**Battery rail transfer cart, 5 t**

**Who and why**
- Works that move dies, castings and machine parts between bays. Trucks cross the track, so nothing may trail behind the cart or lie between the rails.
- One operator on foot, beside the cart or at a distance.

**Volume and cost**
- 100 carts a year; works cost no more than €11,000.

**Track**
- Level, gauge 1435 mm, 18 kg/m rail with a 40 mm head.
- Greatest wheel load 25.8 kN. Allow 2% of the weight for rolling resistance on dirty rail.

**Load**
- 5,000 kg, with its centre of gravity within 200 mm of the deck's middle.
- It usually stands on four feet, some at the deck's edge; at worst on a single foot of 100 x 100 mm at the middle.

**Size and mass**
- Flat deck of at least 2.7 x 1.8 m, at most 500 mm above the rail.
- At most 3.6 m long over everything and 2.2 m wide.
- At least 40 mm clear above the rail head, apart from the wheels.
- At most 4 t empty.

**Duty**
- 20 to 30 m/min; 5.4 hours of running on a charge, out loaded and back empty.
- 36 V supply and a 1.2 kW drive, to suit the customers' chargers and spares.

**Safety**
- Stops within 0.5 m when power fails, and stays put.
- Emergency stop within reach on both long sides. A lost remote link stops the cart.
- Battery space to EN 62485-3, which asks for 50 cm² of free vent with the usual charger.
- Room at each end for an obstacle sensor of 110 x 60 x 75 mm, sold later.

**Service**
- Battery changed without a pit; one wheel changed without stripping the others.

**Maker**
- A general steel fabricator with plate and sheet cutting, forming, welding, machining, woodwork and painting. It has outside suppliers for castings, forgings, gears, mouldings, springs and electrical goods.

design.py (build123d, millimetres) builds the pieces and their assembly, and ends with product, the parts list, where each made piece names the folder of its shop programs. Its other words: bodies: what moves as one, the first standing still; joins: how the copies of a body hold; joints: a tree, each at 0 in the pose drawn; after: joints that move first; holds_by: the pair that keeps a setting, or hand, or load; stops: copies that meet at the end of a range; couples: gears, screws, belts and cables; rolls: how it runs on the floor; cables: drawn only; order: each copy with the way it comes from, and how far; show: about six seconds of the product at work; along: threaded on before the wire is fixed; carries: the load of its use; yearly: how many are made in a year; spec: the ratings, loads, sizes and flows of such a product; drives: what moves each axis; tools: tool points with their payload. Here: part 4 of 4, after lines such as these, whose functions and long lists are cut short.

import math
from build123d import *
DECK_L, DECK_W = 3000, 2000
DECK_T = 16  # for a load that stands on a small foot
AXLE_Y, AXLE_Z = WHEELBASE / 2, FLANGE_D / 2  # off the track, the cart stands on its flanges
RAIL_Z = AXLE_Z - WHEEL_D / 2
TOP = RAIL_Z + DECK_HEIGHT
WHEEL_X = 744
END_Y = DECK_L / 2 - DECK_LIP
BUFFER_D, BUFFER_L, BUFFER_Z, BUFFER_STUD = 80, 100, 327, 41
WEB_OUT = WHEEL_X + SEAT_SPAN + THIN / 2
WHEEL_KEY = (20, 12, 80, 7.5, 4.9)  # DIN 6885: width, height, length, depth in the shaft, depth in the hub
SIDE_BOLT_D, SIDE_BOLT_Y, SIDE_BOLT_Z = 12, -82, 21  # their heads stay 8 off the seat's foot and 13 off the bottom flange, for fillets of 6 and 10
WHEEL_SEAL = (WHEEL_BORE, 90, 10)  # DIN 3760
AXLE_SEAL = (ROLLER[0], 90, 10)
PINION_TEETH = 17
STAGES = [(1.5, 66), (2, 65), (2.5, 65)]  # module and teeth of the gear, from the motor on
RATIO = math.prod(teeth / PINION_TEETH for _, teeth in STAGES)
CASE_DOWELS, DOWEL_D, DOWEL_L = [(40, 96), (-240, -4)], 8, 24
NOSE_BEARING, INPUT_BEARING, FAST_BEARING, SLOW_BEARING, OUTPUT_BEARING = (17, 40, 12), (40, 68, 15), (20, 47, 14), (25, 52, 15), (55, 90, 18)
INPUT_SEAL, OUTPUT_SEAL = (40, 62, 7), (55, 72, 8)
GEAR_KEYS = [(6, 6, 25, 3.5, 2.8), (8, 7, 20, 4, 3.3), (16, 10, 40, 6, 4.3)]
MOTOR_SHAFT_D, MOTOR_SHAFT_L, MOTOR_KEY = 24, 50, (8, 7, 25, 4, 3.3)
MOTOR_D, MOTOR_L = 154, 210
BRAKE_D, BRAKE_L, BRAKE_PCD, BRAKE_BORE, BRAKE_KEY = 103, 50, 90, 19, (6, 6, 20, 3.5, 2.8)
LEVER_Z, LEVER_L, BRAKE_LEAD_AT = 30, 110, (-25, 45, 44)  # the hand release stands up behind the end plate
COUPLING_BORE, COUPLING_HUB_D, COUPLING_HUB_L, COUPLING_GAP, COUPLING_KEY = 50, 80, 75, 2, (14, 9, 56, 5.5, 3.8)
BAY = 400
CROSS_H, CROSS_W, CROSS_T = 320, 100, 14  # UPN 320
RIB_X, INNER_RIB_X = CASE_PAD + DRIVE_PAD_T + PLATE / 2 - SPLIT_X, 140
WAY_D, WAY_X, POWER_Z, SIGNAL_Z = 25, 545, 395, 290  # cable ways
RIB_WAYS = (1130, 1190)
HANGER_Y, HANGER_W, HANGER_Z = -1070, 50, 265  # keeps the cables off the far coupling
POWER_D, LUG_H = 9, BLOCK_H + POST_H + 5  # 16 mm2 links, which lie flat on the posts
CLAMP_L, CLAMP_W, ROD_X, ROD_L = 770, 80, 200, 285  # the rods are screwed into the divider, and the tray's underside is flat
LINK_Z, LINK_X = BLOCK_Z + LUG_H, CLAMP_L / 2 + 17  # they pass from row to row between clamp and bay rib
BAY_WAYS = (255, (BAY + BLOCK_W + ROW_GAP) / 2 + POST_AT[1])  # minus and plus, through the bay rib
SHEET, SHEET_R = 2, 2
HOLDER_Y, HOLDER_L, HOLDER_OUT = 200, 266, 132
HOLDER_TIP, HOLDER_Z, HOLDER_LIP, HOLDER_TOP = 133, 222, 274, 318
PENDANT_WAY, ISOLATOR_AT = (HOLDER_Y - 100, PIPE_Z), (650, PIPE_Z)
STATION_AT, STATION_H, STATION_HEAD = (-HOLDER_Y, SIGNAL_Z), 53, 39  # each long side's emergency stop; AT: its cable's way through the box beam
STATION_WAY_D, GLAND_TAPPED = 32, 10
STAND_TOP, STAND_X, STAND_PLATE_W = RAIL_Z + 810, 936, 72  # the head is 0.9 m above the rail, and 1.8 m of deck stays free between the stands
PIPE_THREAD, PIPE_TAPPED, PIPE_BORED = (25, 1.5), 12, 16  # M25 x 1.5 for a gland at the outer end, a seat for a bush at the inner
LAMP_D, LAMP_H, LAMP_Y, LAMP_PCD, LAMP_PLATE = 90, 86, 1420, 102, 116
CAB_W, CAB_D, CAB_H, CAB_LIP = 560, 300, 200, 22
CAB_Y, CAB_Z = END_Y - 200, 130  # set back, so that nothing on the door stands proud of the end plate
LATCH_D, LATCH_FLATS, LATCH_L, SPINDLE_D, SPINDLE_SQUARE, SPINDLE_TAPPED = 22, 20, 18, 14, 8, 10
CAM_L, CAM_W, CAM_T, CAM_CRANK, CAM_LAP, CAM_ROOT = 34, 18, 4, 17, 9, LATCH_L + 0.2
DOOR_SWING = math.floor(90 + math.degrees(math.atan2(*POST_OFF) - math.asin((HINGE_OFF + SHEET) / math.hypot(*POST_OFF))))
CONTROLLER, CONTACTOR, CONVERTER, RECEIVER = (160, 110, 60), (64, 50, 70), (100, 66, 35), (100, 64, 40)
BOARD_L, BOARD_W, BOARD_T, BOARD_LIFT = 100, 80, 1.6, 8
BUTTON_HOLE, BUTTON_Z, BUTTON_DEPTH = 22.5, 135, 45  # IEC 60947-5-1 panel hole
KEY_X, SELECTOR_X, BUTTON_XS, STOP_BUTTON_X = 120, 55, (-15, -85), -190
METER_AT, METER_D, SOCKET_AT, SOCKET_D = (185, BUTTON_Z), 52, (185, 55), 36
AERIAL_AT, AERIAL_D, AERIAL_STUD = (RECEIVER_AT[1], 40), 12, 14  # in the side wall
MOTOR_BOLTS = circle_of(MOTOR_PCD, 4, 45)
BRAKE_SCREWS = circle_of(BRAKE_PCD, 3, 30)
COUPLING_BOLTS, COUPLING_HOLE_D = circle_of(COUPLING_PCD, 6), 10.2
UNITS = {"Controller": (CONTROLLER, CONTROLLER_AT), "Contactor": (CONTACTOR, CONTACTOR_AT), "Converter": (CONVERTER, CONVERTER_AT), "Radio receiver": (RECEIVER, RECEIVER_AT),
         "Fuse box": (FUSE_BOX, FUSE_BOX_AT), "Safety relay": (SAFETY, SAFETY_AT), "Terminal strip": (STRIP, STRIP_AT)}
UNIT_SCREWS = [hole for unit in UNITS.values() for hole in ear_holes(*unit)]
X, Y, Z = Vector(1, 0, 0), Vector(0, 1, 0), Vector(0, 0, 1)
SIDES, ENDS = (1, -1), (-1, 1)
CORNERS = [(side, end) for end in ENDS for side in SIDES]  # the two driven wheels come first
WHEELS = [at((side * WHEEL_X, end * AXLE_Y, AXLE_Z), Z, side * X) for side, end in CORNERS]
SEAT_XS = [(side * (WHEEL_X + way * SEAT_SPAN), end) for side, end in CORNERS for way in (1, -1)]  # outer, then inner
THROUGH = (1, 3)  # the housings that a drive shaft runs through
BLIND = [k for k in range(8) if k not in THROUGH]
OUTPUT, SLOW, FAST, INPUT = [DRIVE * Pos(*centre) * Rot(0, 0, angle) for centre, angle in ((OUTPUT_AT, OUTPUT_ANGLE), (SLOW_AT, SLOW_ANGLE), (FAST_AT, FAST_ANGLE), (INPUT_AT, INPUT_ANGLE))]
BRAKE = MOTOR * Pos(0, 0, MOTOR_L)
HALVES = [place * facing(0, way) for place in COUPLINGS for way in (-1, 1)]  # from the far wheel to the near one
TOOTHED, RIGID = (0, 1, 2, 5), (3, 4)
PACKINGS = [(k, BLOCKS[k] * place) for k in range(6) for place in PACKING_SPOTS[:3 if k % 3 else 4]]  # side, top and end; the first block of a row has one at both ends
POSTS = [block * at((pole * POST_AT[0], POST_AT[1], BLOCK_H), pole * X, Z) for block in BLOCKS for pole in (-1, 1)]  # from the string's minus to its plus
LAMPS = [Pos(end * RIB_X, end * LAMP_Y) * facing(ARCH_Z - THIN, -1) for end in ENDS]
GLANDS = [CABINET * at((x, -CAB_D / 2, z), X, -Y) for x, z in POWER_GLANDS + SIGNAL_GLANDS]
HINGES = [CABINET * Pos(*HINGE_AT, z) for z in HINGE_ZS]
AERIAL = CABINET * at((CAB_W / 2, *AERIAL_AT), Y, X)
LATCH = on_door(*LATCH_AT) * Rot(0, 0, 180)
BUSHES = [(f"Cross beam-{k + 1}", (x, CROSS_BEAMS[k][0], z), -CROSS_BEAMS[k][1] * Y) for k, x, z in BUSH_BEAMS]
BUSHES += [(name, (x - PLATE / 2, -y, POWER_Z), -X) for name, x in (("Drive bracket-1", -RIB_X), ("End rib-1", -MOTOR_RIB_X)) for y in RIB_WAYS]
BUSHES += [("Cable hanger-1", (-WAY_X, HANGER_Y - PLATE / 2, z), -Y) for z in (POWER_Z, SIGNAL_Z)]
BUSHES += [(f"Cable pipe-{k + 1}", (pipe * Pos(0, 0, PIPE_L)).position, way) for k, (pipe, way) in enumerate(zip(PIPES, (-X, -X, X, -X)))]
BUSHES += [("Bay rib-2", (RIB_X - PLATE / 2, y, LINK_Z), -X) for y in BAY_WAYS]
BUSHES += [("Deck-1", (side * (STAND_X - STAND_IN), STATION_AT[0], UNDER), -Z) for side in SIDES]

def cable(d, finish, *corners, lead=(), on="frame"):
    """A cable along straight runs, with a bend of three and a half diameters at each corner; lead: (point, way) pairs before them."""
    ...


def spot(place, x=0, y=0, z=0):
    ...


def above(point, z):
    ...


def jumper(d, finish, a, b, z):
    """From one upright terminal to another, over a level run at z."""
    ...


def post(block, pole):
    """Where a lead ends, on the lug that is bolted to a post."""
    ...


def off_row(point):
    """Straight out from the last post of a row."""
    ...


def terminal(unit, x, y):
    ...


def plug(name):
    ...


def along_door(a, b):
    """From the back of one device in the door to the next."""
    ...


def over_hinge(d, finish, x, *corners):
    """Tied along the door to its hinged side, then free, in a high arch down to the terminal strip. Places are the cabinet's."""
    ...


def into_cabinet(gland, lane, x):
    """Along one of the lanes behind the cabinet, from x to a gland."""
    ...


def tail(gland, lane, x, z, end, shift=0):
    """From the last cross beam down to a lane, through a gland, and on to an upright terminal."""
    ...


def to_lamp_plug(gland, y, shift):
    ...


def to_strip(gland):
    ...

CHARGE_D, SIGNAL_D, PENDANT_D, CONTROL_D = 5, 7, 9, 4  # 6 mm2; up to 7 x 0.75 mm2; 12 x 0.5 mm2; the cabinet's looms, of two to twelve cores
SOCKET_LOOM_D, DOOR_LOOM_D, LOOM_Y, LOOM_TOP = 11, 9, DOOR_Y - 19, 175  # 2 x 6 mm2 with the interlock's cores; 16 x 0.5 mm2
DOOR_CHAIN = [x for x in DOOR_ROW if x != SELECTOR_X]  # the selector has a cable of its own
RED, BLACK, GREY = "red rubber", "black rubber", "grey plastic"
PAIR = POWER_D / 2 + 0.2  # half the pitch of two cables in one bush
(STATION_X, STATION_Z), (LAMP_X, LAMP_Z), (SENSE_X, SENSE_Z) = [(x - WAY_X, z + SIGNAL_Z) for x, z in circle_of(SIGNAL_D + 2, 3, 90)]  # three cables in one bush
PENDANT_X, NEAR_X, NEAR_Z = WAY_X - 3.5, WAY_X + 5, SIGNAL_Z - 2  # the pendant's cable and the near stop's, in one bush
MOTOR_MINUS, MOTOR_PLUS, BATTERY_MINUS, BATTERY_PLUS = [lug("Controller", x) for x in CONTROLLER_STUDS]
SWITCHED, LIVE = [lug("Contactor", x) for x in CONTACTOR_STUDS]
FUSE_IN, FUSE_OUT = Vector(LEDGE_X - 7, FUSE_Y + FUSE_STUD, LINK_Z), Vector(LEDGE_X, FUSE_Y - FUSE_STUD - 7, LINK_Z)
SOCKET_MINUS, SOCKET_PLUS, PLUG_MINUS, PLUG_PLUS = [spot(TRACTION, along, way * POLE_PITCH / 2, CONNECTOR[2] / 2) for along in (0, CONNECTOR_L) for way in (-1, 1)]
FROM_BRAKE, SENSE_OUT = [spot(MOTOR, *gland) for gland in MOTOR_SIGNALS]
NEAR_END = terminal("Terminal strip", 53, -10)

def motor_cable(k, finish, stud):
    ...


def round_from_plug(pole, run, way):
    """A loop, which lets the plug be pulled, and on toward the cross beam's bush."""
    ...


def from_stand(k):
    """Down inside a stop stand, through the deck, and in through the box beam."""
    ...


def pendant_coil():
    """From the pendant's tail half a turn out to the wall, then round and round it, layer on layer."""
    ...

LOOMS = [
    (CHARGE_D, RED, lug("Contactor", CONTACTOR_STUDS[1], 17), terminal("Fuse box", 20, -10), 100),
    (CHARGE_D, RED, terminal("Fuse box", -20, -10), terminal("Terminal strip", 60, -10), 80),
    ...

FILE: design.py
# Supply rails, all floating, under 60 V:
#   36 V, 42 A rated and 85 A at the controller's limit: six 6 V 180 Ah blocks > 100 A fuse > traction connector > isolator > contactor > controller > motor, and back to minus, all in 16 mm2.
#   36 V, 25 A: charging socket > 30 A way of the fuse box > contactor's live stud, and back from minus, in 6 mm2.
#   36 V, 2 A: contactor's live stud > 5 A way of the fuse box > key switch > converter, meter and the controller's key input, through which it precharges itself.
#   24 V, 2.5 A of 5: converter > relay board (3 A fuse), safety relay and selector, which feeds either the pendant's keys or the radio receiver, whose aerial stands on the cabinet's side.
# Stops: the door's, the pendant's, both long sides' stations and the charging socket's interlock lie in series, in two channels, from the terminal strip to the safety relay, and work in every mode.
# Each channel then passes one of the receiver's two stop relays or, in parallel with it, one of the selector's two bridges:
#   pendant: both bridges closed, pendant's keys live, receiver dead; the chain closes with no transmitter.
#   0: bridges open, keys and receiver dead; the chain is open, so every change of mode stops the cart.
#   radio: bridges open, receiver live; the transmitter's stop, or a lost link, opens both channels. A bridge that sticks shows as a mismatch of the channels, and bars the reset.
# The safety relay's first output is the board's only feed for contactor and brake; its second enables the controller. It closes again on the start key of pendant or transmitter, as selected,
# from beside the track, if the contactor's mirror contact shows that the tips have opened. The door's start button, for service, lies in parallel; its other button switches off.
# With the key left on, the isolator on the side beam switches the cart on and off. The transmitter goes with the operator and, like the charger, is left out.
# Contactor coil, 0.5 A: board relay K1, which pulls in through the controller's ready contact (precharged, no overload) and the motor's thermal switch.
# Motor: controller's M+ and M-, by two power cables. Brake, 1 A, and beacons, 0.2 A each: board relay K2, which the controller's run contact works.
# One six-core cable from the motor's terminal box carries brake coil, thermal switch and the brake's release switch; without that switch the controller gives no current.
# Only the keys of pendant or radio, as selected, reach the controller's inputs: nothing on the door moves the cart.
WIRING = [
    *[cable(POWER_D, BLACK, post(k, 1), post(k + 1, -1)) for k in (0, 1, 3, 4)],
    cable(POWER_D, BLACK, post(2, 1), off_row(post(2, 1)), off_row(post(3, -1)), post(3, -1)),
    cable(POWER_D, RED, post(5, 1), FUSE_IN),
    cable(POWER_D, RED, FUSE_OUT, FUSE_OUT - Y * 20, SOCKET_PLUS + Y * 20, SOCKET_PLUS),
    cable(POWER_D, BLACK, post(0, -1), off_row(post(0, -1)), (LINK_X, BAY_WAYS[0], LINK_Z), (SOCKET_MINUS.X, BAY_WAYS[0], LINK_Z), SOCKET_MINUS),
    cable(POWER_D, RED, *round_from_plug(PLUG_PLUS, 36, -1), (WAY_X - PAIR, ISOLATOR_AT[0] - 170, POWER_Z), (WAY_X - PAIR, ISOLATOR_AT[0] - 70, ISOLATOR_AT[1] + 20),
          (WAY_X - PAIR, ISOLATOR_AT[0] - PAIR, ISOLATOR_AT[1]), (WEB_OUT, ISOLATOR_AT[0] - PAIR, ISOLATOR_AT[1])),
    cable(POWER_D, RED, (WEB_OUT, ISOLATOR_AT[0] + PAIR, ISOLATOR_AT[1]), (WAY_X + PAIR, ISOLATOR_AT[0] + PAIR, ISOLATOR_AT[1]), (WAY_X + PAIR, ISOLATOR_AT[0] + 80, POWER_Z), *tail(3, 0, WAY_X + PAIR, POWER_Z, LIVE)),
    cable(POWER_D, BLACK, *round_from_plug(PLUG_MINUS, 50, 1), (WAY_X + PAIR, ISOLATOR_AT[0] - 80, POWER_Z), (WAY_X - PAIR, ISOLATOR_AT[0], POWER_Z), *tail(2, 1, WAY_X - PAIR, POWER_Z, BATTERY_MINUS)),
    jumper(POWER_D, RED, SWITCHED, BATTERY_PLUS, spot(GLANDS[0]).Z),
    motor_cable(0, BLACK, MOTOR_MINUS),
    motor_cable(1, RED, MOTOR_PLUS),
    cable(SIGNAL_D, GREY, spot(BRAKE, *BRAKE_LEAD_AT), above(spot(BRAKE, *BRAKE_LEAD_AT), FROM_BRAKE.Z), FROM_BRAKE),
    cable(SIGNAL_D, GREY, SENSE_OUT, SENSE_OUT + X * 28, above(SENSE_OUT + X * 28, POWER_Z), (SENSE_OUT.X + 28, -RIB_WAYS[1], POWER_Z), (SENSE_X, -RIB_WAYS[1], POWER_Z),
          (SENSE_X, HANGER_Y - 50, SENSE_Z), *tail(5, 1, SENSE_X, SENSE_Z, to_strip(5))),
    cable(SIGNAL_D, GREY, *from_stand(0), (NEAR_X, STATION_AT[0], NEAR_Z), *tail(9, -1, NEAR_X, NEAR_Z, NEAR_END)[:-2],
          (spot(GLANDS[9]).X, CAB_Y + 48, spot(GLANDS[9]).Z), above(NEAR_END, spot(GLANDS[9]).Z), NEAR_END),
    cable(SIGNAL_D, GREY, *from_stand(1), (STATION_X, STATION_AT[0], STATION_Z + SIGNAL_D), (STATION_X, -CROSS_W, STATION_Z), *tail(4, 0, STATION_X, STATION_Z, to_strip(4), -SIGNAL_D)),
    cable(PENDANT_D, BLACK, (WEB_OUT + HOLDER_OUT - 40, *PENDANT_WAY), (PENDANT_X, *PENDANT_WAY), (PENDANT_X, BAY - 60, SIGNAL_Z), *tail(6, 0, PENDANT_X, SIGNAL_Z, to_strip(6)), lead=pendant_coil()),
    cable(SIGNAL_D, GREY, spot(LAMPS[0], -LAMP_D / 2, 0, 15), (LAMP_X, -LAMP_Y, spot(LAMPS[0], z=15).Z), (LAMP_X, HANGER_Y - 80, LAMP_Z), *tail(7, 0, LAMP_X, LAMP_Z, plug("lamps"))[:-2], *to_lamp_plug(7, -80, -SIGNAL_D / 2)),
    cable(SIGNAL_D, GREY, spot(LAMPS[1], 0, LAMP_D / 2, 15), (RIB_X, CAB_Y, spot(LAMPS[1], z=15).Z), (RIB_X, CAB_Y - 120, spot(GLANDS[8]).Z), *into_cabinet(8, 0, RIB_X), *to_lamp_plug(8, -65, SIGNAL_D / 2)),
    *[jumper(d, finish, a, b, CAB_Z + level) for d, finish, a, b, level in LOOMS],
    cable(CONTROL_D, BLACK, spot(AERIAL, z=-AERIAL_STUD), above(terminal("Radio receiver", RECEIVER[0] / 2, 0), spot(AERIAL).Z)),
    *[along_door(a, b) for a, b in zip(DOOR_CHAIN, DOOR_CHAIN[1:])],
    over_hinge(DOOR_LOOM_D, GREY, -211, (BUTTON_XS[1], LOOM_Y, BUTTON_Z - 20), (BUTTON_XS[1], LOOM_Y, BUTTON_Z - 55)),
    over_hinge(SIGNAL_D, GREY, -221, (SELECTOR_X, LOOM_Y, BUTTON_Z - 20), (SELECTOR_X, LOOM_Y, BUTTON_Z - 67)),  # the two bridges, 24 V, and the feeds of pendant and receiver
    over_hinge(SOCKET_LOOM_D, BLACK, -233, (SOCKET_AT[0] - SOCKET_D / 2, LOOM_Y, SOCKET_AT[1])),
]


# ================================================================ pieces, joins and order
def made(name, material, finish, **more):
    return {name: {"folder": name.lower().replace(" ", "_"), "material": material, "finish": finish, **more}}


def bought(name, what, finish="zinc steel", **more):
    return {name: {"bought": what, "finish": finish, **more}}


def thread(male, d, pitch, start, end, x=0, y=0):
    return {"male": male, "d": d, "pitch": pitch, "from": [x, y, start], "to": [x, y, end]}


def each(piece, *numbers):
    """Copy names: each("Wheel", 4) gives all four, each("Wheel", 3, 4) the third to the fourth."""
    first, last = numbers if len(numbers) > 1 else (1, numbers[0])
    return [f"{piece}-{k}" for k in range(first, last + 1)]


def put(names, way=None, travel=400):
    step = {"put": [names] if isinstance(names, str) else list(names)}
    return step if way is None else {**step, "from": [round(v, 6) + 0.0 for v in way], "travel": travel}


def put_by(names, *moves):
    """For a way in with corners; the moves run from the piece's place outward."""
    return {**put(names), "path": [[round(v, 6) + 0.0 for v in move] for move in moves]}


def group(name, *steps):
    return {"group": name, "steps": list(steps)}


def joined(kind, pairs):
    return [[a, b, kind] for a, b in pairs]


def key_name(key):
    return f"parallel key DIN6885 A {key[0]} x {key[1]} x {key[2]}, steel C45"


def bearing_pair(name, what, grams):
    extra = {"material": "bearing steel 100Cr6", "grams": grams / 2}
    return bought(f"{name} inner", what, "ground steel", **extra) | bought(f"{name} outer", what, "ground steel", **extra)


def ball_bearing(name, code, size, grams):
    """C3 clearance, of which the shaft's grip takes less than the least."""
    return bearing_pair(name, "ball bearing {} C3, {} x {} x {}".format(code, *size), grams)


def seal_entry(name, size, grams):
    return bought(name, "rotary shaft seal {} x {} x {}, type A, nbr".format(*size), "black rubber", material="rubber", grams=grams)


STEEL, IRON, GEAR_STEEL = "mild steel S235", "ductile iron", "case-hardening steel 16MnCr5"
YELLOW, BLUE, NAVY, COAL, PALE = "#f2c000 paint", "#1b86dc paint", "#0f4a94 paint", "#1d1e20 paint", "#dcdfe0 paint"
FRAME_PIECES = ["Deck", "Top flange", "Wired web", "Beam web", "Diaphragm", "Bottom flange", "Cable pipe", "Wheel seat", "Top pad", "Side pad", "Seat foot", "Seat rib", "Lifting gusset", "Overhang rib", "Side channel",
                "Cross beam", "Deck rib", "Bay rib", "Bay bar", "Cable hanger", "End rib", "Drive bracket", "End plate", "Pocket wall", "Pocket floor", "Lamp plate", "Cage hanger", "Cage bearer", "Cage tie",
                "Hatch", "Vent pipe", "Vented channel", "Fuse shelf", "Drive pad", "Hatch ledge", "Stand foot", "Stand tube", "Stand head"]
MOTOR_NAME = "permanent-magnet DC motor 36 V 1.2 kW 1500 rpm, flange 165, second shaft end, thermal switch"
BRAKE_NAME = "spring-applied brake 8 N m, 24 V 25 W, bore 19, with flange, dust cover, latching hand release and release switch"
COUPLING_NAME = "crowned gear coupling half, 174 flange, bore 50, 2800 N m"
HINGE_NAME = "cabinet hinge 40 long, steel, one half to screw and one to weld"
LATCH_NAME = "quarter-turn latch 22 mm, 18 long, square key 8, IP65"
STATION_NAME = "emergency stop station 68 x 68 with lugs, 40 mm head, 2 NC, IP65"
CONNECTOR_NAME = "keyed two-pole traction connector pair, 175 A, for 16 mm2"
FUSE_NAME = "ANL fuse 100 A 80 V, ignition-protected, in its holder with cover"
BARREL = [thread(True, 22, 1.5, -1, -14)]

PIECES = {}
for entry in [
    *[made(name, STEEL, YELLOW) for name in FRAME_PIECES],
    made("Wheel", "alloy steel 42CrMo4", "bright steel", inside="#b3141a paint"),
    *[made(name, "steel C45", "bright steel") for name in ("Drive shaft", "Idle shaft", "Output shaft", "Fast spacer", "Slow spacer", "Output spacer")],
    made("Transmission shaft", "steel C45", COAL),
    *[made(name, IRON, COAL) for name in ("Bearing housing", "Seal cover", "Blind cover")],
    *[made(name, "cast iron", BLUE) for name in ("Gearcase", "Gearcase lid", "Motor adapter")],
    *[made(name, GEAR_STEEL, "ground steel") for name in ("Input pinion", "Fast layshaft", "Slow layshaft", "First gear", "Second gear", "Output gear")],
    *[made(name, STEEL, COAL) for name in ("Battery tray", "Battery stop", "Battery divider", "Battery clamp")],
    *[made(name, "steel DC01", NAVY) for name in ("Holder trough", "Holder cheek")],
    *[made(name, "steel DC01", PALE) for name in ("Cabinet floor", "Cabinet shell", "Cabinet roof", "Cabinet door")],
    made("Cabinet frame", STEEL, PALE),
    made("Mounting plate", "galvanised steel DX51D", "zinc steel"),
    made("Relay board", "FR4", "green plastic"),
    bearing_pair("Roller bearing", "spherical roller bearing 22212 with grease groove W33, 60 x 110 x 28", 1150),
    bought("Locating ring", "locating ring for a 110 housing bore, 2 thick", "bright steel", material=STEEL),
    ball_bearing("Nose bearing", 6203, NOSE_BEARING, 65), ball_bearing("Input bearing", 6008, INPUT_BEARING, 190), ball_bearing("Fast bearing", 6204, FAST_BEARING, 106),
    ball_bearing("Slow bearing", 6205, SLOW_BEARING, 128), ball_bearing("Output bearing", 6011, OUTPUT_BEARING, 380),
    seal_entry("Wheel seal", WHEEL_SEAL, 45), seal_entry("Axle seal", AXLE_SEAL, 60), seal_entry("Output seal", OUTPUT_SEAL, 28), seal_entry("Input seal", INPUT_SEAL, 25),
    *[bought(name, key_name(key), "bright steel", material="steel C45") for name, key in (
        ("Wheel key", WHEEL_KEY), ("Coupling key", COUPLING_KEY), ("First gear key", GEAR_KEYS[0]), ("Second gear key", GEAR_KEYS[1]), ("Output gear key", GEAR_KEYS[2]), ("Motor key", MOTOR_KEY), ("Brake key", BRAKE_KEY))],
    bought("Circlip", "shaft circlip DIN 471 60 x 2, groove 57 x 2.15", "blackened steel", material="spring steel", grams=13, flexible=True),
    bought("Grease nipple", "straight cone-head lubricator M10x1, 11 hexagon", grams=6, threads=[thread(True, 10, 1, -5.5, 0)]),
    bought("Oil plug", "screw plug DIN908 M16x1.5 with sealing face, steel, hexagon socket 8", material=STEEL, grams=22, threads=[thread(True, 16, 1.5, 0, -12)]),
    bought("Breather", "filler plug M16x1.5 with breather valve, brass", "brass", material="brass C360", grams=40, threads=[thread(True, 16, 1.5, 0, -12)]),
    bought("Rating plate", "self-adhesive rating plate 55 x 30 x 0.5, aluminium", "aluminium", material="aluminium 1050-H14", grams=2),
    bought("Sealing ring", "flat sealing ring DIN 7603 16 x 20 x 1.5, copper, for M16", "copper", material="copper", grams=1.5),
    *[bought(name, what, "blackened steel") for name, what in (
        ("Cover screw", "ISO4017 M8x20"), ("Top bolt", "ISO4017 M16x45"), ("Side bolt", f"ISO4762 M{SIDE_BOLT_D}x45"), ("Case screw", "ISO4762 M8x80"), ("Adapter screw", "ISO4762 M8x30"), ("Motor bolt", "ISO4017 M10x25"),
        ("Brake screw", "ISO4762 M5x65"), ("Coupling bolt", "ISO4017 M10x45"), ("Coupling nut", "ISO7040 M10"), ("Washer M16", "ISO7089 M16"))],
    *[bought(name, what) for name, what in (
        ("Bolt M12", "ISO4017 M12x45"), ("Stand bolt", "ISO4017 M10x25"), ("Washer M12", "ISO7089 M12"), ("Tray bolt", "ISO4017 M12x20"), ("Tie rod", f"ROD M8x{ROD_L}"), ("Washer M8", "ISO7089 M8"), ("Tie rod nut", "ISO7040 M8"), ("Buffer nut", "ISO7040 M16"),
        ("Dowel", f"ISO2338 {DOWEL_D}x{DOWEL_L}"), ("Fuse screw", "ISO4762 M5x16"), ("Connector screw", "ISO4762 M6x35"), ("Latch screw", "ISO4017 M6x8"), ("Blanking screw", f"ISO4026 M12x{DECK_T}"),
        ("Door screw", "ISO4762 M5x8"), ("Screw M5", "ISO4762 M5x12"), ("Screw M6", "ISO4762 M6x14"), ("Cabinet bolt", "ISO4017 M6x25"), ("Unit screw", "ISO4762 M4x8"),
        ("Board screw", "ISO4762 M3x6"), ("Board post", f"STANDOFF M3x{BOARD_LIFT}"), ("Door nut", "CLINCH M5"), ("Plate nut", "CLINCH M6"))],
    bought("Plate spacer", "spacer sleeve 6.4 x 14 x 10, steel", material=STEEL),
    bought("Motor stator", MOTOR_NAME, "#1f2c38 paint", material=STEEL, grams=16000, threads=[thread(False, 5, 0.8, MOTOR_L, MOTOR_L - 15, x, y) for x, y in BRAKE_SCREWS]),
    bought("Motor rotor", MOTOR_NAME, "bright steel", material="steel C45", grams=7500),
    bought("Brake body", BRAKE_NAME, material=STEEL, grams=1440),
    bought("Brake armature", BRAKE_NAME, "bright steel", material=STEEL, grams=350),
    bought("Brake disc", BRAKE_NAME, "black plastic", material="steel hub, aluminium disc with linings", grams=145),
    bought("Brake cover", BRAKE_NAME, "#2b2a2c plastic", material="PA6-GF30", grams=60),
    bought("Brake lever", BRAKE_NAME, material=STEEL, grams=110),
    bought("Coupling hub", COUPLING_NAME, "blackened steel", material="steel C45", grams=2250),
    bought("Coupling sleeve", COUPLING_NAME, "#2e2e30 paint", material="steel C45", grams=3600),
    bought("Coupling flange", "rigid half for a gear coupling, 174 flange, bore 50, 2800 N m", "#2e2e30 paint", material="steel C45", grams=3850),
    bought("Battery", "sealed lead-acid battery 6 V 180 Ah, 260 x 180 x 275", "dark grey plastic", material="ABS", grams=32000),
    bought("Battery packing", "self-adhesive EPDM foam strip 25 x 6, cut 150 long", "black rubber", material="EPDM foam", grams=4),
    bought("Post cap", "insulating battery terminal cap for a 24 collar and 16 mm2 cable, rubber", "black rubber", material="rubber", grams=8),
    bought("Hatch seal", "self-adhesive soft EPDM foam strip 8 x 6, 20 kPa at a third, 2950 long, laid as a closed frame", "black rubber", material="EPDM foam", grams=16),
    bought("Fuse", FUSE_NAME, "black plastic", material="PBT-GF30", grams=130),
    bought("Fuse cover", FUSE_NAME, "clear", material="PC", grams=18),
    bought("Traction socket", CONNECTOR_NAME, "grey plastic", material="PC", grams=130),
    bought("Traction plug", CONNECTOR_NAME, "grey plastic", material="PC", grams=130),
    bought("Isolator", "battery isolator switch 48 V 275 A, surface mount", "#b3141a plastic", material="PA6-GF30", grams=300),
    bought("Stop station box", STATION_NAME, "yellow plastic", material="ABS", grams=150, threads=[thread(False, 20, 1.5, 0, GLAND_TAPPED)]),
    bought("Stop station head", STATION_NAME, "red plastic", material="PA6", grams=28),
    bought("Pendant", "control pendant, start key, three travel keys and two-channel emergency stop, 24 V, IP65", "#e8401c plastic", material="ABS", grams=450),
    bought("Buffer", "polyurethane buffer 80 x 100 on a steel base with M16 stud", "#d4141c plastic", material="polyurethane on steel", grams=600, threads=[thread(True, 16, 2, 0, -BUFFER_STUD)]),
    bought("Beacon", "flashing sounder beacon 24 V 5 W, red, 90 across", "#b80f14 plastic", material="PC", grams=300),
    bought("Cable bush", "rubber cable bush for a 25 mm hole, bore 20, 15 long", "black rubber", material="rubber", grams=5),
    bought("Controller", "reversing DC motor controller 36 V 150 A, with precharge, current and I2t limits, brake monitor, ramps, neutral start and low-voltage cut-out", "#33373b paint", material="aluminium A380", grams=1700),
    bought("Contactor", "DC contactor 48 V 125 A, coil 24 V 12 W, with mirror contact", "black plastic", material="PBT-GF30", grams=550),
    bought("Converter", "DC converter 36 V to 24 V 5 A", "aluminium", material="aluminium A380", grams=350),
    bought("Radio receiver", "radio remote receiver 24 V 3 W, start relay, three travel relays and two stop relays", "#e07a14 plastic", material="ABS", grams=320),
    bought("Fuse box", "two-way blade fuse box 58 V, with fuses of 5 A and 30 A", "black plastic", material="PBT-GF30", grams=70),
    bought("Safety relay", "two-channel safety relay 24 V 2 W, PL e, monitored reset, two outputs of 6 A, with screw feet", "yellow plastic", material="PA6", grams=200),
    bought("Terminal strip", "terminal strip, 32 ways of 1.5 mm2 and 2 of 10 mm2, on a rail with feet", "grey plastic", material="PA6", grams=220),
    bought("Door gasket", "self-adhesive EPDM foam strip 12 x 6, 1420 long, laid as a closed frame", "black rubber", material="EPDM foam", grams=18),
    bought("Hinge leaf", HINGE_NAME, PALE, material=STEEL, grams=35),
    bought("Hinge knuckle", HINGE_NAME, PALE, material=STEEL, grams=9),
    bought("Latch barrel", LATCH_NAME, "chrome", material="zinc", grams=35, threads=[thread(True, LATCH_D, 1.5, 0, -LATCH_L)]),
    bought("Latch spindle", LATCH_NAME, "chrome", material="zinc", grams=22, threads=[thread(False, 6, 1, 0.2 - CAM_ROOT - CAM_T, 0.2 - CAM_ROOT - CAM_T + SPINDLE_TAPPED)]),
    bought("Latch nut", "thin nut M22 x 1.5, steel", material=STEEL, grams=8, threads=[thread(False, LATCH_D, 1.5, 0, 4)]),
    bought("Latch cam", "cranked cam for a quarter-turn with an 8 square, 34 long, grip 10, steel", material=STEEL, grams=23),
    bought("Aerial", "puck aerial 433 MHz, M12 stud, with coaxial lead", "black plastic", material="ABS", grams=45, threads=[thread(True, AERIAL_D, 1, 0, -AERIAL_STUD)]),
    bought("Aerial nut", "thin nut M12 x 1, brass", "brass", material="brass C360", grams=6, threads=[thread(False, AERIAL_D, 1, 0, 5)]),
    bought("Gland", "cable gland M20 x 1.5, cable 5 to 10 mm, nylon, IP68", "light grey plastic", material="PA6", grams=12, threads=[thread(True, 20, 1.5, 0, -9)]),
    bought("Pendant gland", "cable gland M25 x 1.5, cable 9 to 17 mm, nylon, IP68", "black plastic", material="PA6", grams=19, threads=[thread(True, *PIPE_THREAD, 0, -9)]),
    bought("Stop gland", "cable gland M25 x 1.5 with reducing insert, cable 5 to 10 mm, nylon, IP68", "light grey plastic", material="PA6", grams=19, threads=[thread(True, *PIPE_THREAD, 0, -9)]),
    bought("Power gland", "cable gland M25 x 1.5, cable 9 to 17 mm, nylon, grey, IP68", "light grey plastic", material="PA6", grams=19, threads=[thread(True, 25, 1.5, 0, -9)]),
    bought("Power gland nut", "gland locknut M25 x 1.5, nylon", "light grey plastic", material="PA6", grams=3, threads=[thread(False, 25, 1.5, 0, 6)]),
    bought("Gland nut", "gland locknut M20 x 1.5, nylon", "light grey plastic", material="PA6", grams=2, threads=[thread(False, 20, 1.5, 0, 6)]),
    bought("Key switch", "panel key switch head 22 mm, 2 positions", "chrome", material="PA6", grams=35, threads=BARREL),
    bought("Selector", "panel selector switch head 22 mm, 3 positions: pendant, 0, radio", "black plastic", material="PA6", grams=19, threads=BARREL),
    bought("Push button", "industrial push button head 22 mm, momentary", "green plastic", material="PA6", grams=15, threads=BARREL),
    bought("Emergency stop", "emergency stop button head 22 mm, 40 mm mushroom, twist release", "red plastic", material="PA6", grams=28, threads=BARREL),
    bought("Contact block", "contact block for 22 mm heads with fixing ring, 1 NO + 2 NC, 10 A", "grey plastic", material="PA6", grams=32, threads=[thread(False, 22, 1.5, 0, -13)]),
    bought("Selector block", "contact block for a 22 mm selector with fixing ring, 3 NO to the left and 1 NO to the right, 10 A", "grey plastic", material="PA6", grams=42, threads=[thread(False, 22, 1.5, 0, -13)]),
    bought("Battery meter", "battery charge meter 36 V, 52 mm", "black plastic", material="ABS", grams=70, threads=[thread(True, METER_D, 1.5, 0, -20)]),
    bought("Meter nut", "ring nut M52 x 1.5, nylon", "black plastic", material="PA6", grams=8, threads=[thread(False, METER_D, 1.5, 0, 8)]),
    bought("Charging socket", "panel charging socket 2 poles 48 V 30 A, with cap and two interlock contacts", "blue plastic", material="PA6", grams=80, threads=[thread(True, SOCKET_D, 1.5, 0, -20)]),
    bought("Socket nut", "ring nut M36 x 1.5, nylon", "black plastic", material="PA6", grams=6, threads=[thread(False, SOCKET_D, 1.5, 0, 8)]),
]:
    PIECES |= entry

WEBS = each("Wired web", 2) + each("Beam web", 2)  # near outer, near inner, far outer, far inner
CHANNELS = ["Side channel-1", "Vented channel-1"]
SHAFTS = each("Drive shaft", 2) + each("Idle shaft", 2)
FAR_COVERS = [f"Seal cover-{9 + THROUGH.index(k)}" if k in THROUGH else f"Blind cover-{BLIND.index(k) + 1}" for k in range(8)]
HUB_SHAFTS = ["Drive shaft-2", "Output shaft-1", "Output shaft-1", "Transmission shaft-1", "Transmission shaft-1", "Drive shaft-1"]
HALF_PARTS = [[f"Coupling flange-{RIGID.index(k) + 1}"] if k in RIGID else [f"Coupling {part}-{TOOTHED.index(k) + 1}" for part in ("hub", "sleeve")] for k in range(6)]
GEAR_BEARINGS = [("Nose bearing", 1, "Input pinion-1"), ("Input bearing", 1, "Input pinion-1")] + [
    (f"{name} bearing", k, shaft) for name, shaft in (("Fast", "Fast layshaft-1"), ("Slow", "Slow layshaft-1"), ("Output", "Output shaft-1")) for k in (1, 2)]

# MAG welds on the frame and the tray, TIG on the cabinet and the holder; round the hatch the seams are tight, and ground flush under its seal
WELDS = [
    *[(WEBS[k], other) for k in range(4) for other in ["Deck-1", f"Top flange-{k // 2 + 1}", f"Bottom flange-{k // 2 + 1}", *each("Diaphragm", k // 2 * 5 + 1, k // 2 * 5 + 5), *each("End plate", 2)]],
    *zip(each("Cable pipe", 4), (WEBS[1], WEBS[1], WEBS[3], WEBS[1])),
    *[(pipe, web) for pipe in each("Vent pipe", 3) for web in WEBS[2:]],
    *[(f"Wheel seat-{k + 1}", other) for k in range(8) for other in (WEBS[k % 4], f"Bottom flange-{k // 2 % 2 + 1}", f"Top pad-{k + 1}", f"Side pad-{k + 1}", f"Seat foot-{k + 1}")],
    *[(f"Seat foot-{k + 1}", f"Bottom flange-{k // 2 % 2 + 1}") for k in range(8)],
    *[(f"Seat rib-{k + 1}", other) for k in range(4) for other in (WEBS[k % 2 * 2], f"Wheel seat-{2 * k + 1}")],
    *[(f"Lifting gusset-{k + 1}", other) for k in range(4) for other in (WEBS[k % 2 * 2], "Deck-1", CHANNELS[k % 2])],
    *[(f"Overhang rib-{k + 1}", other) for k in range(10) for other in (WEBS[k // 5 * 2], "Deck-1", CHANNELS[k // 5])],
    *[(bar, other) for bar in CHANNELS for other in ("Deck-1", *each("End plate", 2))],
    *[(beam, other) for beam in each("Cross beam", 5) for other in ("Deck-1", WEBS[1], WEBS[3])],
    *[(f"Deck rib-{k + 1}", other) for k in range(12) for other in ("Deck-1", f"Cross beam-{k // 4 + 2}", f"Cross beam-{(1, 2, 5)[k // 4]}")],
    *[(rib, beam) for rib in each("Bay rib", 2) for beam in each("Cross beam", 3, 4)], *[(bar, "Hatch-1") for bar in each("Bay bar", 3)], ("Fuse shelf-1", "Bay rib-2"),
    *[(ledge, other) for ledge in each("Hatch ledge", 2) for other in ("Deck-1", *each("Cross beam", 3, 4))], *[(f"Stand tube-{k}", f"Stand {end}-{k}") for k in (1, 2) for end in ("foot", "head")],
    *[(rib, other) for rib, end in zip(["Drive bracket-1"] + each("End rib", 7), [0] * 4 + [1] * 4) for other in ("Deck-1", f"Cross beam-{1 + 4 * end}", f"End plate-{1 + end}")],
    *[(f"End plate-{k}", other) for k in (1, 2) for other in ("Deck-1", f"Pocket wall-{k}", f"Pocket floor-{k}")],
    ("Cable hanger-1", "Deck-1"), ("Drive pad-1", "Drive bracket-1"), ("Lamp plate-1", "Drive bracket-1"), ("Lamp plate-2", "End rib-7"),
    *[(f"Cage hanger-{k + 1}", other) for k in range(4) for other in (f"End rib-{6 - k % 2}", f"Cage tie-{k % 2 + 1}")],
    *[("Cage bearer-1", hanger) for hanger in each("Cage hanger", 2)], *[("Cage bearer-2", tie) for tie in each("Cage tie", 2)],
    *[("Battery tray-1", stop) for stop in each("Battery stop", 2) + ["Battery divider-1"]],
    *[("Holder trough-1", cheek) for cheek in each("Holder cheek", 2)],
    ("Cabinet shell-1", "Cabinet floor-1"), ("Cabinet shell-1", "Cabinet roof-1"), *[("Cabinet frame-1", f"Cabinet {side}-1") for side in ("shell", "floor", "roof")],
    *[(knuckle, "Cabinet door-1") for knuckle in each("Hinge knuckle", 2)],
]
PRESSED = [
    *[(f"Wheel-{k + 1}", SHAFTS[k]) for k in range(4)],
    *[(f"Roller bearing inner-{k + 1}", SHAFTS[k // 2]) for k in range(8)],
    *[(f"Wheel seal-{k}", f"Seal cover-{k}") for k in range(1, 9)], ("Axle seal-1", "Seal cover-9"), ("Axle seal-2", "Seal cover-10"),
    ("First gear-1", "Fast layshaft-1"), ("Second gear-1", "Slow layshaft-1"), ("Output gear-1", "Output shaft-1"),
    *[(f"{name} inner-{k}", shaft) for name, k, shaft in GEAR_BEARINGS],
    ("Output seal-1", "Gearcase-1"), ("Output seal-2", "Gearcase lid-1"), ("Input seal-1", "Motor adapter-1"),
    *[(dowel, "Gearcase-1") for dowel in each("Dowel", 4)],
    *[(parts[0], shaft) for parts, shaft in zip(HALF_PARTS, HUB_SHAFTS)],
    *[(f"Cable bush-{k + 1}", bush[0]) for k, bush in enumerate(BUSHES)],
    *[(f"Post cap-{k + 1}", f"Battery-{k // 2 + 1}") for k in range(len(POSTS))],
    *[(name, "Cabinet shell-1") for name in each("Door nut", 4)],
    *[(name, "Mounting plate-1") for name in each("Plate nut", 4) + each("Board post", 4)],
]
# Screws in tapped holes have thread-locker, the hatch's blanking screws thread sealant, and the faces of gearcase, adapter and bearing covers flange sealant; none is listed
JOINS = [
    *joined("weld", [(b, a) if b == "Deck-1" else (a, b) for a, b in WELDS]),
    *joined("press", PRESSED),
    *joined("snap", [(f"Circlip-{k + 1}", SHAFTS[k // 2]) for k in range(8)]),
    *joined("glue", [(f"Battery packing-{n + 1}", f"Battery-{k + 1}") for n, (k, _) in enumerate(PACKINGS)]),
    *joined("glue", [("Door gasket-1", "Cabinet door-1"), ("Hatch seal-1", "Hatch-1"), ("Rating plate-1", "Gearcase-1")]),
    *joined("rests", [("Pendant-1", "Holder trough-1"), *[("Hatch-1", ledge) for ledge in each("Cross beam", 3, 4) + each("Bay rib", 2) + each("Hatch ledge", 2)]]),
]


def box_beam(k):
    side, webs = SIDES[k], WEBS[2 * k:2 * k + 2]
    return [group(f"beam {k + 1}", put(f"Top flange-{k + 1}"), put(webs[0], side * X), put(each("Diaphragm", 5 * k + 1, 5 * k + 5), -Z), put(webs[1], -side * X)), put(f"@beam {k + 1}", -Z)]


def coupling_half(k):
    return [put(f"Coupling key-{k + 1}", Z, 60), put(HALF_PARTS[k], (1 - k % 2 * 2) * X, 120)]


def sealed_cover(number, seal, way):
    return group(f"cover {number}", put(f"Seal cover-{number}"), put(seal, way, 40))


def housing_onto_shaft(k, way):
    """Housing k is fitted with its wheel-side cover and bearing, pressed on along way, and closed."""
    n = k + 1
    rings = [[put(f"Locating ring-{ring}", way, travel)] * (k % 2) for ring, travel in ((k, 80), (n, 150))]
    steps = [sealed_cover(n, f"Wheel seal-{n}", way),
             group(f"housing {n}", put(f"Bearing housing-{n}"), put(f"@cover {n}", -way, 60), put(each("Cover screw", 6 * k + 1, 6 * k + 6), -way, 40), *rings[0],
                   put([f"Roller bearing inner-{n}", f"Roller bearing outer-{n}"], way, 80), put(f"Grease nipple-{n}", SEAT_XS[k][1] * Y, 20)),
             put(f"@housing {n}", way, 220), put(f"Circlip-{n}", way, 150), *rings[1]]
    if k in THROUGH:
        number = 9 + THROUGH.index(k)
        steps += [sealed_cover(number, f"Axle seal-{number - 8}", -way), put(f"@cover {number}", way, 150)]
    else:
        steps += [put(FAR_COVERS[k], way, 60)]
    return steps + [put(each("Cover screw", 6 * k + 49, 6 * k + 54), way, 40)]


def wheel_unit(k):
    (side, end), n = CORNERS[k], k + 1
    steps = [put(SHAFTS[k]), put(f"Wheel key-{n}", Z, 60), put(f"Wheel-{n}", side * X, 220), *housing_onto_shaft(2 * k, side * X), *housing_onto_shaft(2 * k + 1, -side * X)]
    steps += coupling_half((5, 0)[k]) if end < 0 else []
    bolts = (4 * k + 1, 4 * k + 4)
    return [group(f"wheel {n}", *steps), put(f"@wheel {n}", -Z), put(each("Washer M16", *bolts), -Z, 200), put(each("Top bolt", *bolts), -Z, 200), put(each("Side bolt", *bolts), -end * Y, 60)]


def bearing_onto(name, k, way):
    return put([f"{name} bearing inner-{k}", f"{name} bearing outer-{k}"], way * X, 160)


def round_coupling(half, bolt, out):
    """A bolt or nut leaves along the axle, moves round the sleeve to the side that it is on, and drops."""
    y, z = spot(half, *bolt).Y + AXLE_Y, spot(half, *bolt).Z - AXLE_Z
    aside = Vector(0, math.copysign(82, y - 1) - y, 0)
    return [(spot(half, z=1) - spot(half)) * out, *([aside] if z > 0 else []), -300 * Z]


def packed_block(k):
    strips = [put(f"Battery packing-{n + 1}", spot(place, z=1) - spot(place), 20) for n, (block, place) in enumerate(PACKINGS) if block == k]
    return [group(f"block {k + 1}", put(f"Battery-{k + 1}"), *strips), put(f"@block {k + 1}", Z)]


def radial(place):
    return spot(place, 1) - spot(place)


TRAIN_WAY = (spot(INPUT) - spot(OUTPUT)).normalized()
FRAME_ORDER = [
    put("Deck-1"), *box_beam(0), *box_beam(1), put(each("Cable pipe", 2) + ["Cable pipe-4"], -X, 250), put(["Cable pipe-3", *each("Vent pipe", 3)], X),
    put(each("Cross beam", 3, 4), -Z), put(each("Hatch ledge", 2), -Z), put(each("Bay rib", 2), -Z), put("Fuse shelf-1", -Z), put(each("Deck rib", 5, 8), -Y, 120), put(each("Deck rib", 9, 12), Y, 120), put(["Cross beam-2", "Cross beam-5"], -Z),
    put(each("Deck rib", 4), -Y, 120), put("Cross beam-1", -Z), put(["Drive bracket-1"] + each("End rib", 3), -Y, 700), put("Drive pad-1", X, 100), put(each("End rib", 4, 7), Y, 700),
    put(each("Bottom flange", 2), -Z), put(each("Wheel seat", 8), -Z), put(each("Seat foot", 8), -Z), put(each("Top pad", 8), -Z), put(each("Side pad", 4), -Y, 60), put(each("Side pad", 5, 8), Y, 60),
    *[step for k, side in enumerate(SIDES) for step in (
        put([f"Seat rib-{k + 1}", f"Seat rib-{k + 3}"], side * X), put([f"Lifting gusset-{k + 1}", f"Lifting gusset-{k + 3}"], side * X), put(each("Overhang rib", 5 * k + 1, 5 * k + 5), side * X), put(CHANNELS[k], side * X))],
    put("End plate-1", -Y), put("End plate-2", Y), put(each("Pocket wall", 2), -Z), put(each("Pocket floor", 2), -Z), put(each("Lamp plate", 2) + ["Cable hanger-1"], -Z),
    put(each("Cage hanger", 4), -Z), put(each("Cage bearer", 2), -Z), put(each("Cage tie", 2), -Z),
    *[put([f"Cable bush-{k + 1}" for k, bush in enumerate(BUSHES) if bush[2] == way], way, 30) for way in (X, -X, Y, -Y, -Z)],
    *[step for k, end in enumerate(ENDS) for step in (
        put(each("Buffer", 2 * k + 1, 2 * k + 2), end * Y, 60), put(each("Washer M16", 2 * k + 17, 2 * k + 18), -end * Y, 40), put(each("Buffer nut", 2 * k + 1, 2 * k + 2), -end * Y, 40))],
]

DRIVE_ORDER = [
    group("output", put("Output shaft-1"), put("Output gear key-1", radial(OUTPUT), 40), put("Output gear-1", -X, 200), put("Output spacer-1", -X, 160), bearing_onto("Output", 1, -1), bearing_onto("Output", 2, 1)),
    group("slow", put("Slow layshaft-1"), put("Second gear key-1", radial(SLOW), 40), put("Second gear-1", X, 100), put("Slow spacer-1", X, 60), bearing_onto("Slow", 1, -1), bearing_onto("Slow", 2, 1)),
    group("fast", put("Fast layshaft-1"), put("First gear key-1", radial(FAST), 40), put("First gear-1", -X, 100), put("Fast spacer-1", -X, 60), bearing_onto("Fast", 1, -1), bearing_onto("Fast", 2, 1)),
    group("input", put("Input pinion-1"), bearing_onto("Nose", 1, -1), bearing_onto("Input", 1, 1)),
    group("gear train", put("@output"), put("@slow", TRAIN_WAY, 150), put("@fast", TRAIN_WAY, 150), put("@input", TRAIN_WAY, 150)),
    group("lid", put("Gearcase lid-1"), put(each("Sealing ring", 3), X, 30), put(each("Oil plug", 2) + ["Breather-1"], X, 30)),
    group("adapter", put("Motor adapter-1"), put("Input seal-1", X, 40)),
    group("motor", put(["Motor stator-1", "Motor rotor-1"]), put(["Motor key-1", "Brake key-1"], radial(INPUT), 120),
          put(["Brake body-1", "Brake armature-1", "Brake disc-1", "Brake cover-1", "Brake lever-1"], X, 80), put(each("Brake screw", 3), X, 80)),
    group("drive", put("Gearcase-1"), put(each("Dowel", 2), X, 40), put(each("Dowel", 3, 4), -X, 40), put("@gear train", X, 200), put("@lid", X, 200), put(each("Case screw", 8), X, 100),
          put("Output seal-1", -X, 100), put("Output seal-2", X, 100), put("Rating plate-1", -Y, 20),
          put("@adapter", X, 80), put(each("Adapter screw", 4), X, 50), put("@motor", X, 100), *[put_by(f"Motor bolt-{k + 1}", 25.2 * X, Vector(0, y, z) * 2) for k, (y, z) in enumerate(MOTOR_BOLTS)], *coupling_half(1), *coupling_half(2)),
    put_by("@drive", 12 * X, -400 * Z), put(each("Washer M12", 4), -X, 650), put(each("Bolt M12", 4), -X, 650),
    *[step for k in range(4) for step in wheel_unit(k)],
    group("transmission", put("Transmission shaft-1"), *coupling_half(3), *coupling_half(4)), put("@transmission", -Z),
    *[put_by(f"{piece}-{6 * n + k + 1}", *round_coupling(HALVES[2 * n + half], bolt, out)) for piece, half, out in (("Coupling bolt", 0, 46), ("Coupling nut", 1, 18)) for n in range(3) for k, bolt in enumerate(COUPLING_BOLTS)],
]
DOOR_HEADS = ["Key switch-1", "Selector-1", *each("Push button", 2), "Emergency stop-1", "Battery meter-1", "Charging socket-1"]
DOOR_BACKS = each("Contact block", 4) + ["Selector block-1", "Meter nut-1", "Socket nut-1", "Latch nut-1"]
OVER_SILL = [(CAB_LIP + 2 - SHEET) * Z, 400 * Y]
ELECTRIC_ORDER = [
    group("tray", put("Battery tray-1"), put(each("Battery stop", 2) + ["Battery divider-1"], Z)), put("@tray", -Z), put(each("Washer M12", 5, 12), -Z, 60), put(each("Tray bolt", 8), -Z, 60),
    put(each("Tie rod", 2), Z), *[step for k in range(6) for step in packed_block(k)], put("Battery clamp-1", Z), put(each("Washer M8", 2), Z, 160), put(each("Tie rod nut", 2), Z, 160),
    put(["Fuse-1", "Fuse cover-1"], Z, 160), put(["Traction socket-1", "Traction plug-1"], Z, 160), put(each("Fuse screw", 2) + each("Connector screw", 2), Z, 160), put(each("Post cap", len(POSTS)), Z, 160),
    group("hatch", put("Hatch-1"), put(each("Bay bar", 3), -Z), put("Hatch seal-1", -Z, 120)), put("@hatch", Z, 120), put(each("Blanking screw", 2), Z, 40),
    group("cabinet", put("Cabinet shell-1"), put("Cabinet floor-1", -Z), put("Cabinet roof-1", Z), put("Cabinet frame-1", Y), put_by(each("Door nut", 4), 40 * X, 100 * Y),
          put(each("Power gland", 4) + each("Gland", 6), -Y, 30), put(each("Power gland nut", 4) + each("Gland nut", 6), Y), put("Aerial-1", X, 30), put_by("Aerial nut-1", -40 * X, 150 * Y)),
    group("panel", put("Mounting plate-1"), put(each("Plate nut", 4), Z, 20), put(each("Board post", 4), -Z, 20), put([f"{unit}-1" for unit in UNITS] + ["Relay board-1"], Z, 120),
          put(each("Unit screw", len(UNIT_SCREWS)) + each("Board screw", 4), Z, 120)),
    group("door", put("Cabinet door-1"), *[put([f"Hinge leaf-{k}", f"Hinge knuckle-{k}"], -Y, 60) for k in (1, 2)], put("Door gasket-1", -Y, 60), put(DOOR_HEADS, Y, 60), put(["Latch barrel-1", "Latch spindle-1"], Y, 60),
          put(DOOR_BACKS, -Y, 60), put("Latch cam-1", -Y, 60), put("Latch screw-1", -Y, 60)),
    put("@cabinet", Y), put_by(each("Plate spacer", 4), *OVER_SILL), put_by("@panel", *OVER_SILL), put(each("Cabinet bolt", 4), -Z, 60),
    put_by("@door", -(CAM_LAP + 1) * X, 150 * Y), put(each("Door screw", 4), -X, 100),
    put(each("Beacon", 2), -Z), put(each("Screw M5", 8), -Z, 150),
    group("holder", put("Holder trough-1"), put("Holder cheek-1", -Y, 30), put("Holder cheek-2", Y, 30)), put(["@holder"], X), put("Isolator-1", X), put(each("Screw M6", 4), X, 30), put("Pendant gland-1", X, 30),
    *[step for k, side in enumerate(SIDES, 1) for step in (
        put(f"Stop gland-{k}", side * X, 30),
        group(f"stand {k}", put(f"Stand tube-{k}"), put(f"Stand foot-{k}", -Z), put(f"Stand head-{k}", Z)), put(f"@stand {k}", Z), put(each("Stand bolt", 2 * k - 1, 2 * k), Z),
        group(f"station {k}", put([f"Stop station box-{k}", f"Stop station head-{k}"]), put(f"Gland-{k + 6}", -Z, 30)), put(f"@station {k}", Z), put(each("Screw M6", 2 * k + 3, 2 * k + 4), Z, 30))],
    put_by("Pendant-1", (HOLDER_LIP - HOLDER_Z) * Z, 200 * X),
]


def turning(k):
    """What turns with wheel k."""
    return [f"Wheel-{k + 1}", SHAFTS[k], f"Wheel key-{k + 1}", *each("Roller bearing inner", 2 * k + 1, 2 * k + 2), *each("Circlip", 2 * k + 1, 2 * k + 2)]


def hinge(name, place, axis=X, on="frame"):
    return {"name": name, "type": "hinge", "on": on, "moves": name, "at": list(spot(place)), "axis": list(axis)}


MOTOR_WATTS, MOTOR_RPM, EFFICIENCY, PAYLOAD, WHEEL_LOAD = 1200, 1500, 0.92, 5000, 25800
AXLE_TORQUE = MOTOR_WATTS / (MOTOR_RPM * math.pi / 30) * RATIO * EFFICIENCY
AXLE_SPEED = MOTOR_RPM * 6 / RATIO  # degrees a second: 25 m/min

product = {
    "name": "Battery rail transfer cart, 5 t",
    "yearly": 100,
    "pieces": PIECES,
    "bodies": {
        "frame": ["Deck-1"],
        "drive axle": turning(0) + turning(1) + ["Output shaft-1", "Output gear-1", "Output gear key-1", "Output spacer-1", *each("Output bearing inner", 2), "Transmission shaft-1",
                                                 *[part for parts in HALF_PARTS for part in parts], *each("Coupling key", 6), *each("Coupling bolt", 18), *each("Coupling nut", 18)],
        "near idle wheel": turning(2),
        "far idle wheel": turning(3),
        "slow layshaft": ["Slow layshaft-1", "Second gear-1", "Second gear key-1", "Slow spacer-1", *each("Slow bearing inner", 2)],
        "fast layshaft": ["Fast layshaft-1", "First gear-1", "First gear key-1", "Fast spacer-1", *each("Fast bearing inner", 2)],
        "motor shaft": ["Input pinion-1", "Nose bearing inner-1", "Input bearing inner-1", "Motor rotor-1", "Motor key-1", "Brake key-1", "Brake disc-1"],
        "cabinet door": ["Cabinet door-1", "Door gasket-1", *each("Hinge knuckle", 2), "Latch barrel-1", *DOOR_HEADS, *DOOR_BACKS],
        "door latch": ["Latch spindle-1", "Latch cam-1", "Latch screw-1"],
    },
    "joins": JOINS,
    "joints": [hinge("drive axle", OUTPUT), hinge("near idle wheel", WHEELS[2]), hinge("far idle wheel", WHEELS[3]), hinge("slow layshaft", SLOW), hinge("fast layshaft", FAST), hinge("motor shaft", INPUT),
               hinge("cabinet door", HINGES[0], Z) | {"range": [0, DOOR_SWING], "after": {"door latch": 90}, "holds_by": ["Latch cam-1", "Cabinet frame-1"]},
               hinge("door latch", LATCH, Y, "cabinet door") | {"range": [0, 90], "holds_by": ["Latch spindle-1", "Latch barrel-1"]}],
    "stops": [{"joint": "cabinet door", "at": DOOR_SWING, "between": ["Cabinet door-1", "Cage hanger-4"]}],
    "couples": [
        {"follows": "slow layshaft", "drive": "drive axle", "ratio": -STAGES[2][1] / PINION_TEETH, "between": ["Slow layshaft-1", "Output gear-1"]},
        {"follows": "fast layshaft", "drive": "slow layshaft", "ratio": -STAGES[1][1] / PINION_TEETH, "between": ["Fast layshaft-1", "Second gear-1"]},
        {"follows": "motor shaft", "drive": "fast layshaft", "ratio": -STAGES[0][1] / PINION_TEETH, "between": ["Input pinion-1", "First gear-1"]},
    ],
    "drives": [{"joint": "drive axle", "by": ["Motor stator-1", "Motor rotor-1"], "rated": round(AXLE_TORQUE), "peak": round(2 * AXLE_TORQUE), "speed": round(AXLE_SPEED), "brake": True}],
    "rolls": {"along": [0, 1, 0], "wheels": [["drive axle", "Wheel-1"], ["drive axle", "Wheel-2"], ["near idle wheel", "Wheel-3"], ["far idle wheel", "Wheel-4"]], "driven_by": "drive axle"},
    "tools": [{"on": "Deck-1", "at": [0, 0, TOP], "payload_kg": PAYLOAD}],
    "carries": [{"on": ["Deck-1", "Hatch-1"], "newtons": round(PAYLOAD * 9.81)}],
    "cables": WIRING,
    "order": FRAME_ORDER + DRIVE_ORDER + ELECTRIC_ORDER,
    "show": [{"light": True, "seconds": 0.5}, {"move": {"drive axle": 360}, "seconds": 3}, {"move": {"drive axle": 0}, "seconds": 3}],
    "spec": {"grams": 3600000, "size": [DECK_W, 2 * (END_Y + BUFFER_L), STAND_TOP + STATION_H + STATION_HEAD], "volts": 36, "watts": MOTOR_WATTS, "run_hours": 5.4,
             "loads": [{"on": "Wheel-3", "newtons": WHEEL_LOAD, "way": [0, 0, 1], "at": [WHEEL_X, AXLE_Y, RAIL_Z]}, {"joint": "drive axle", "newton_metres": round(2 * AXLE_TORQUE)}]},
}
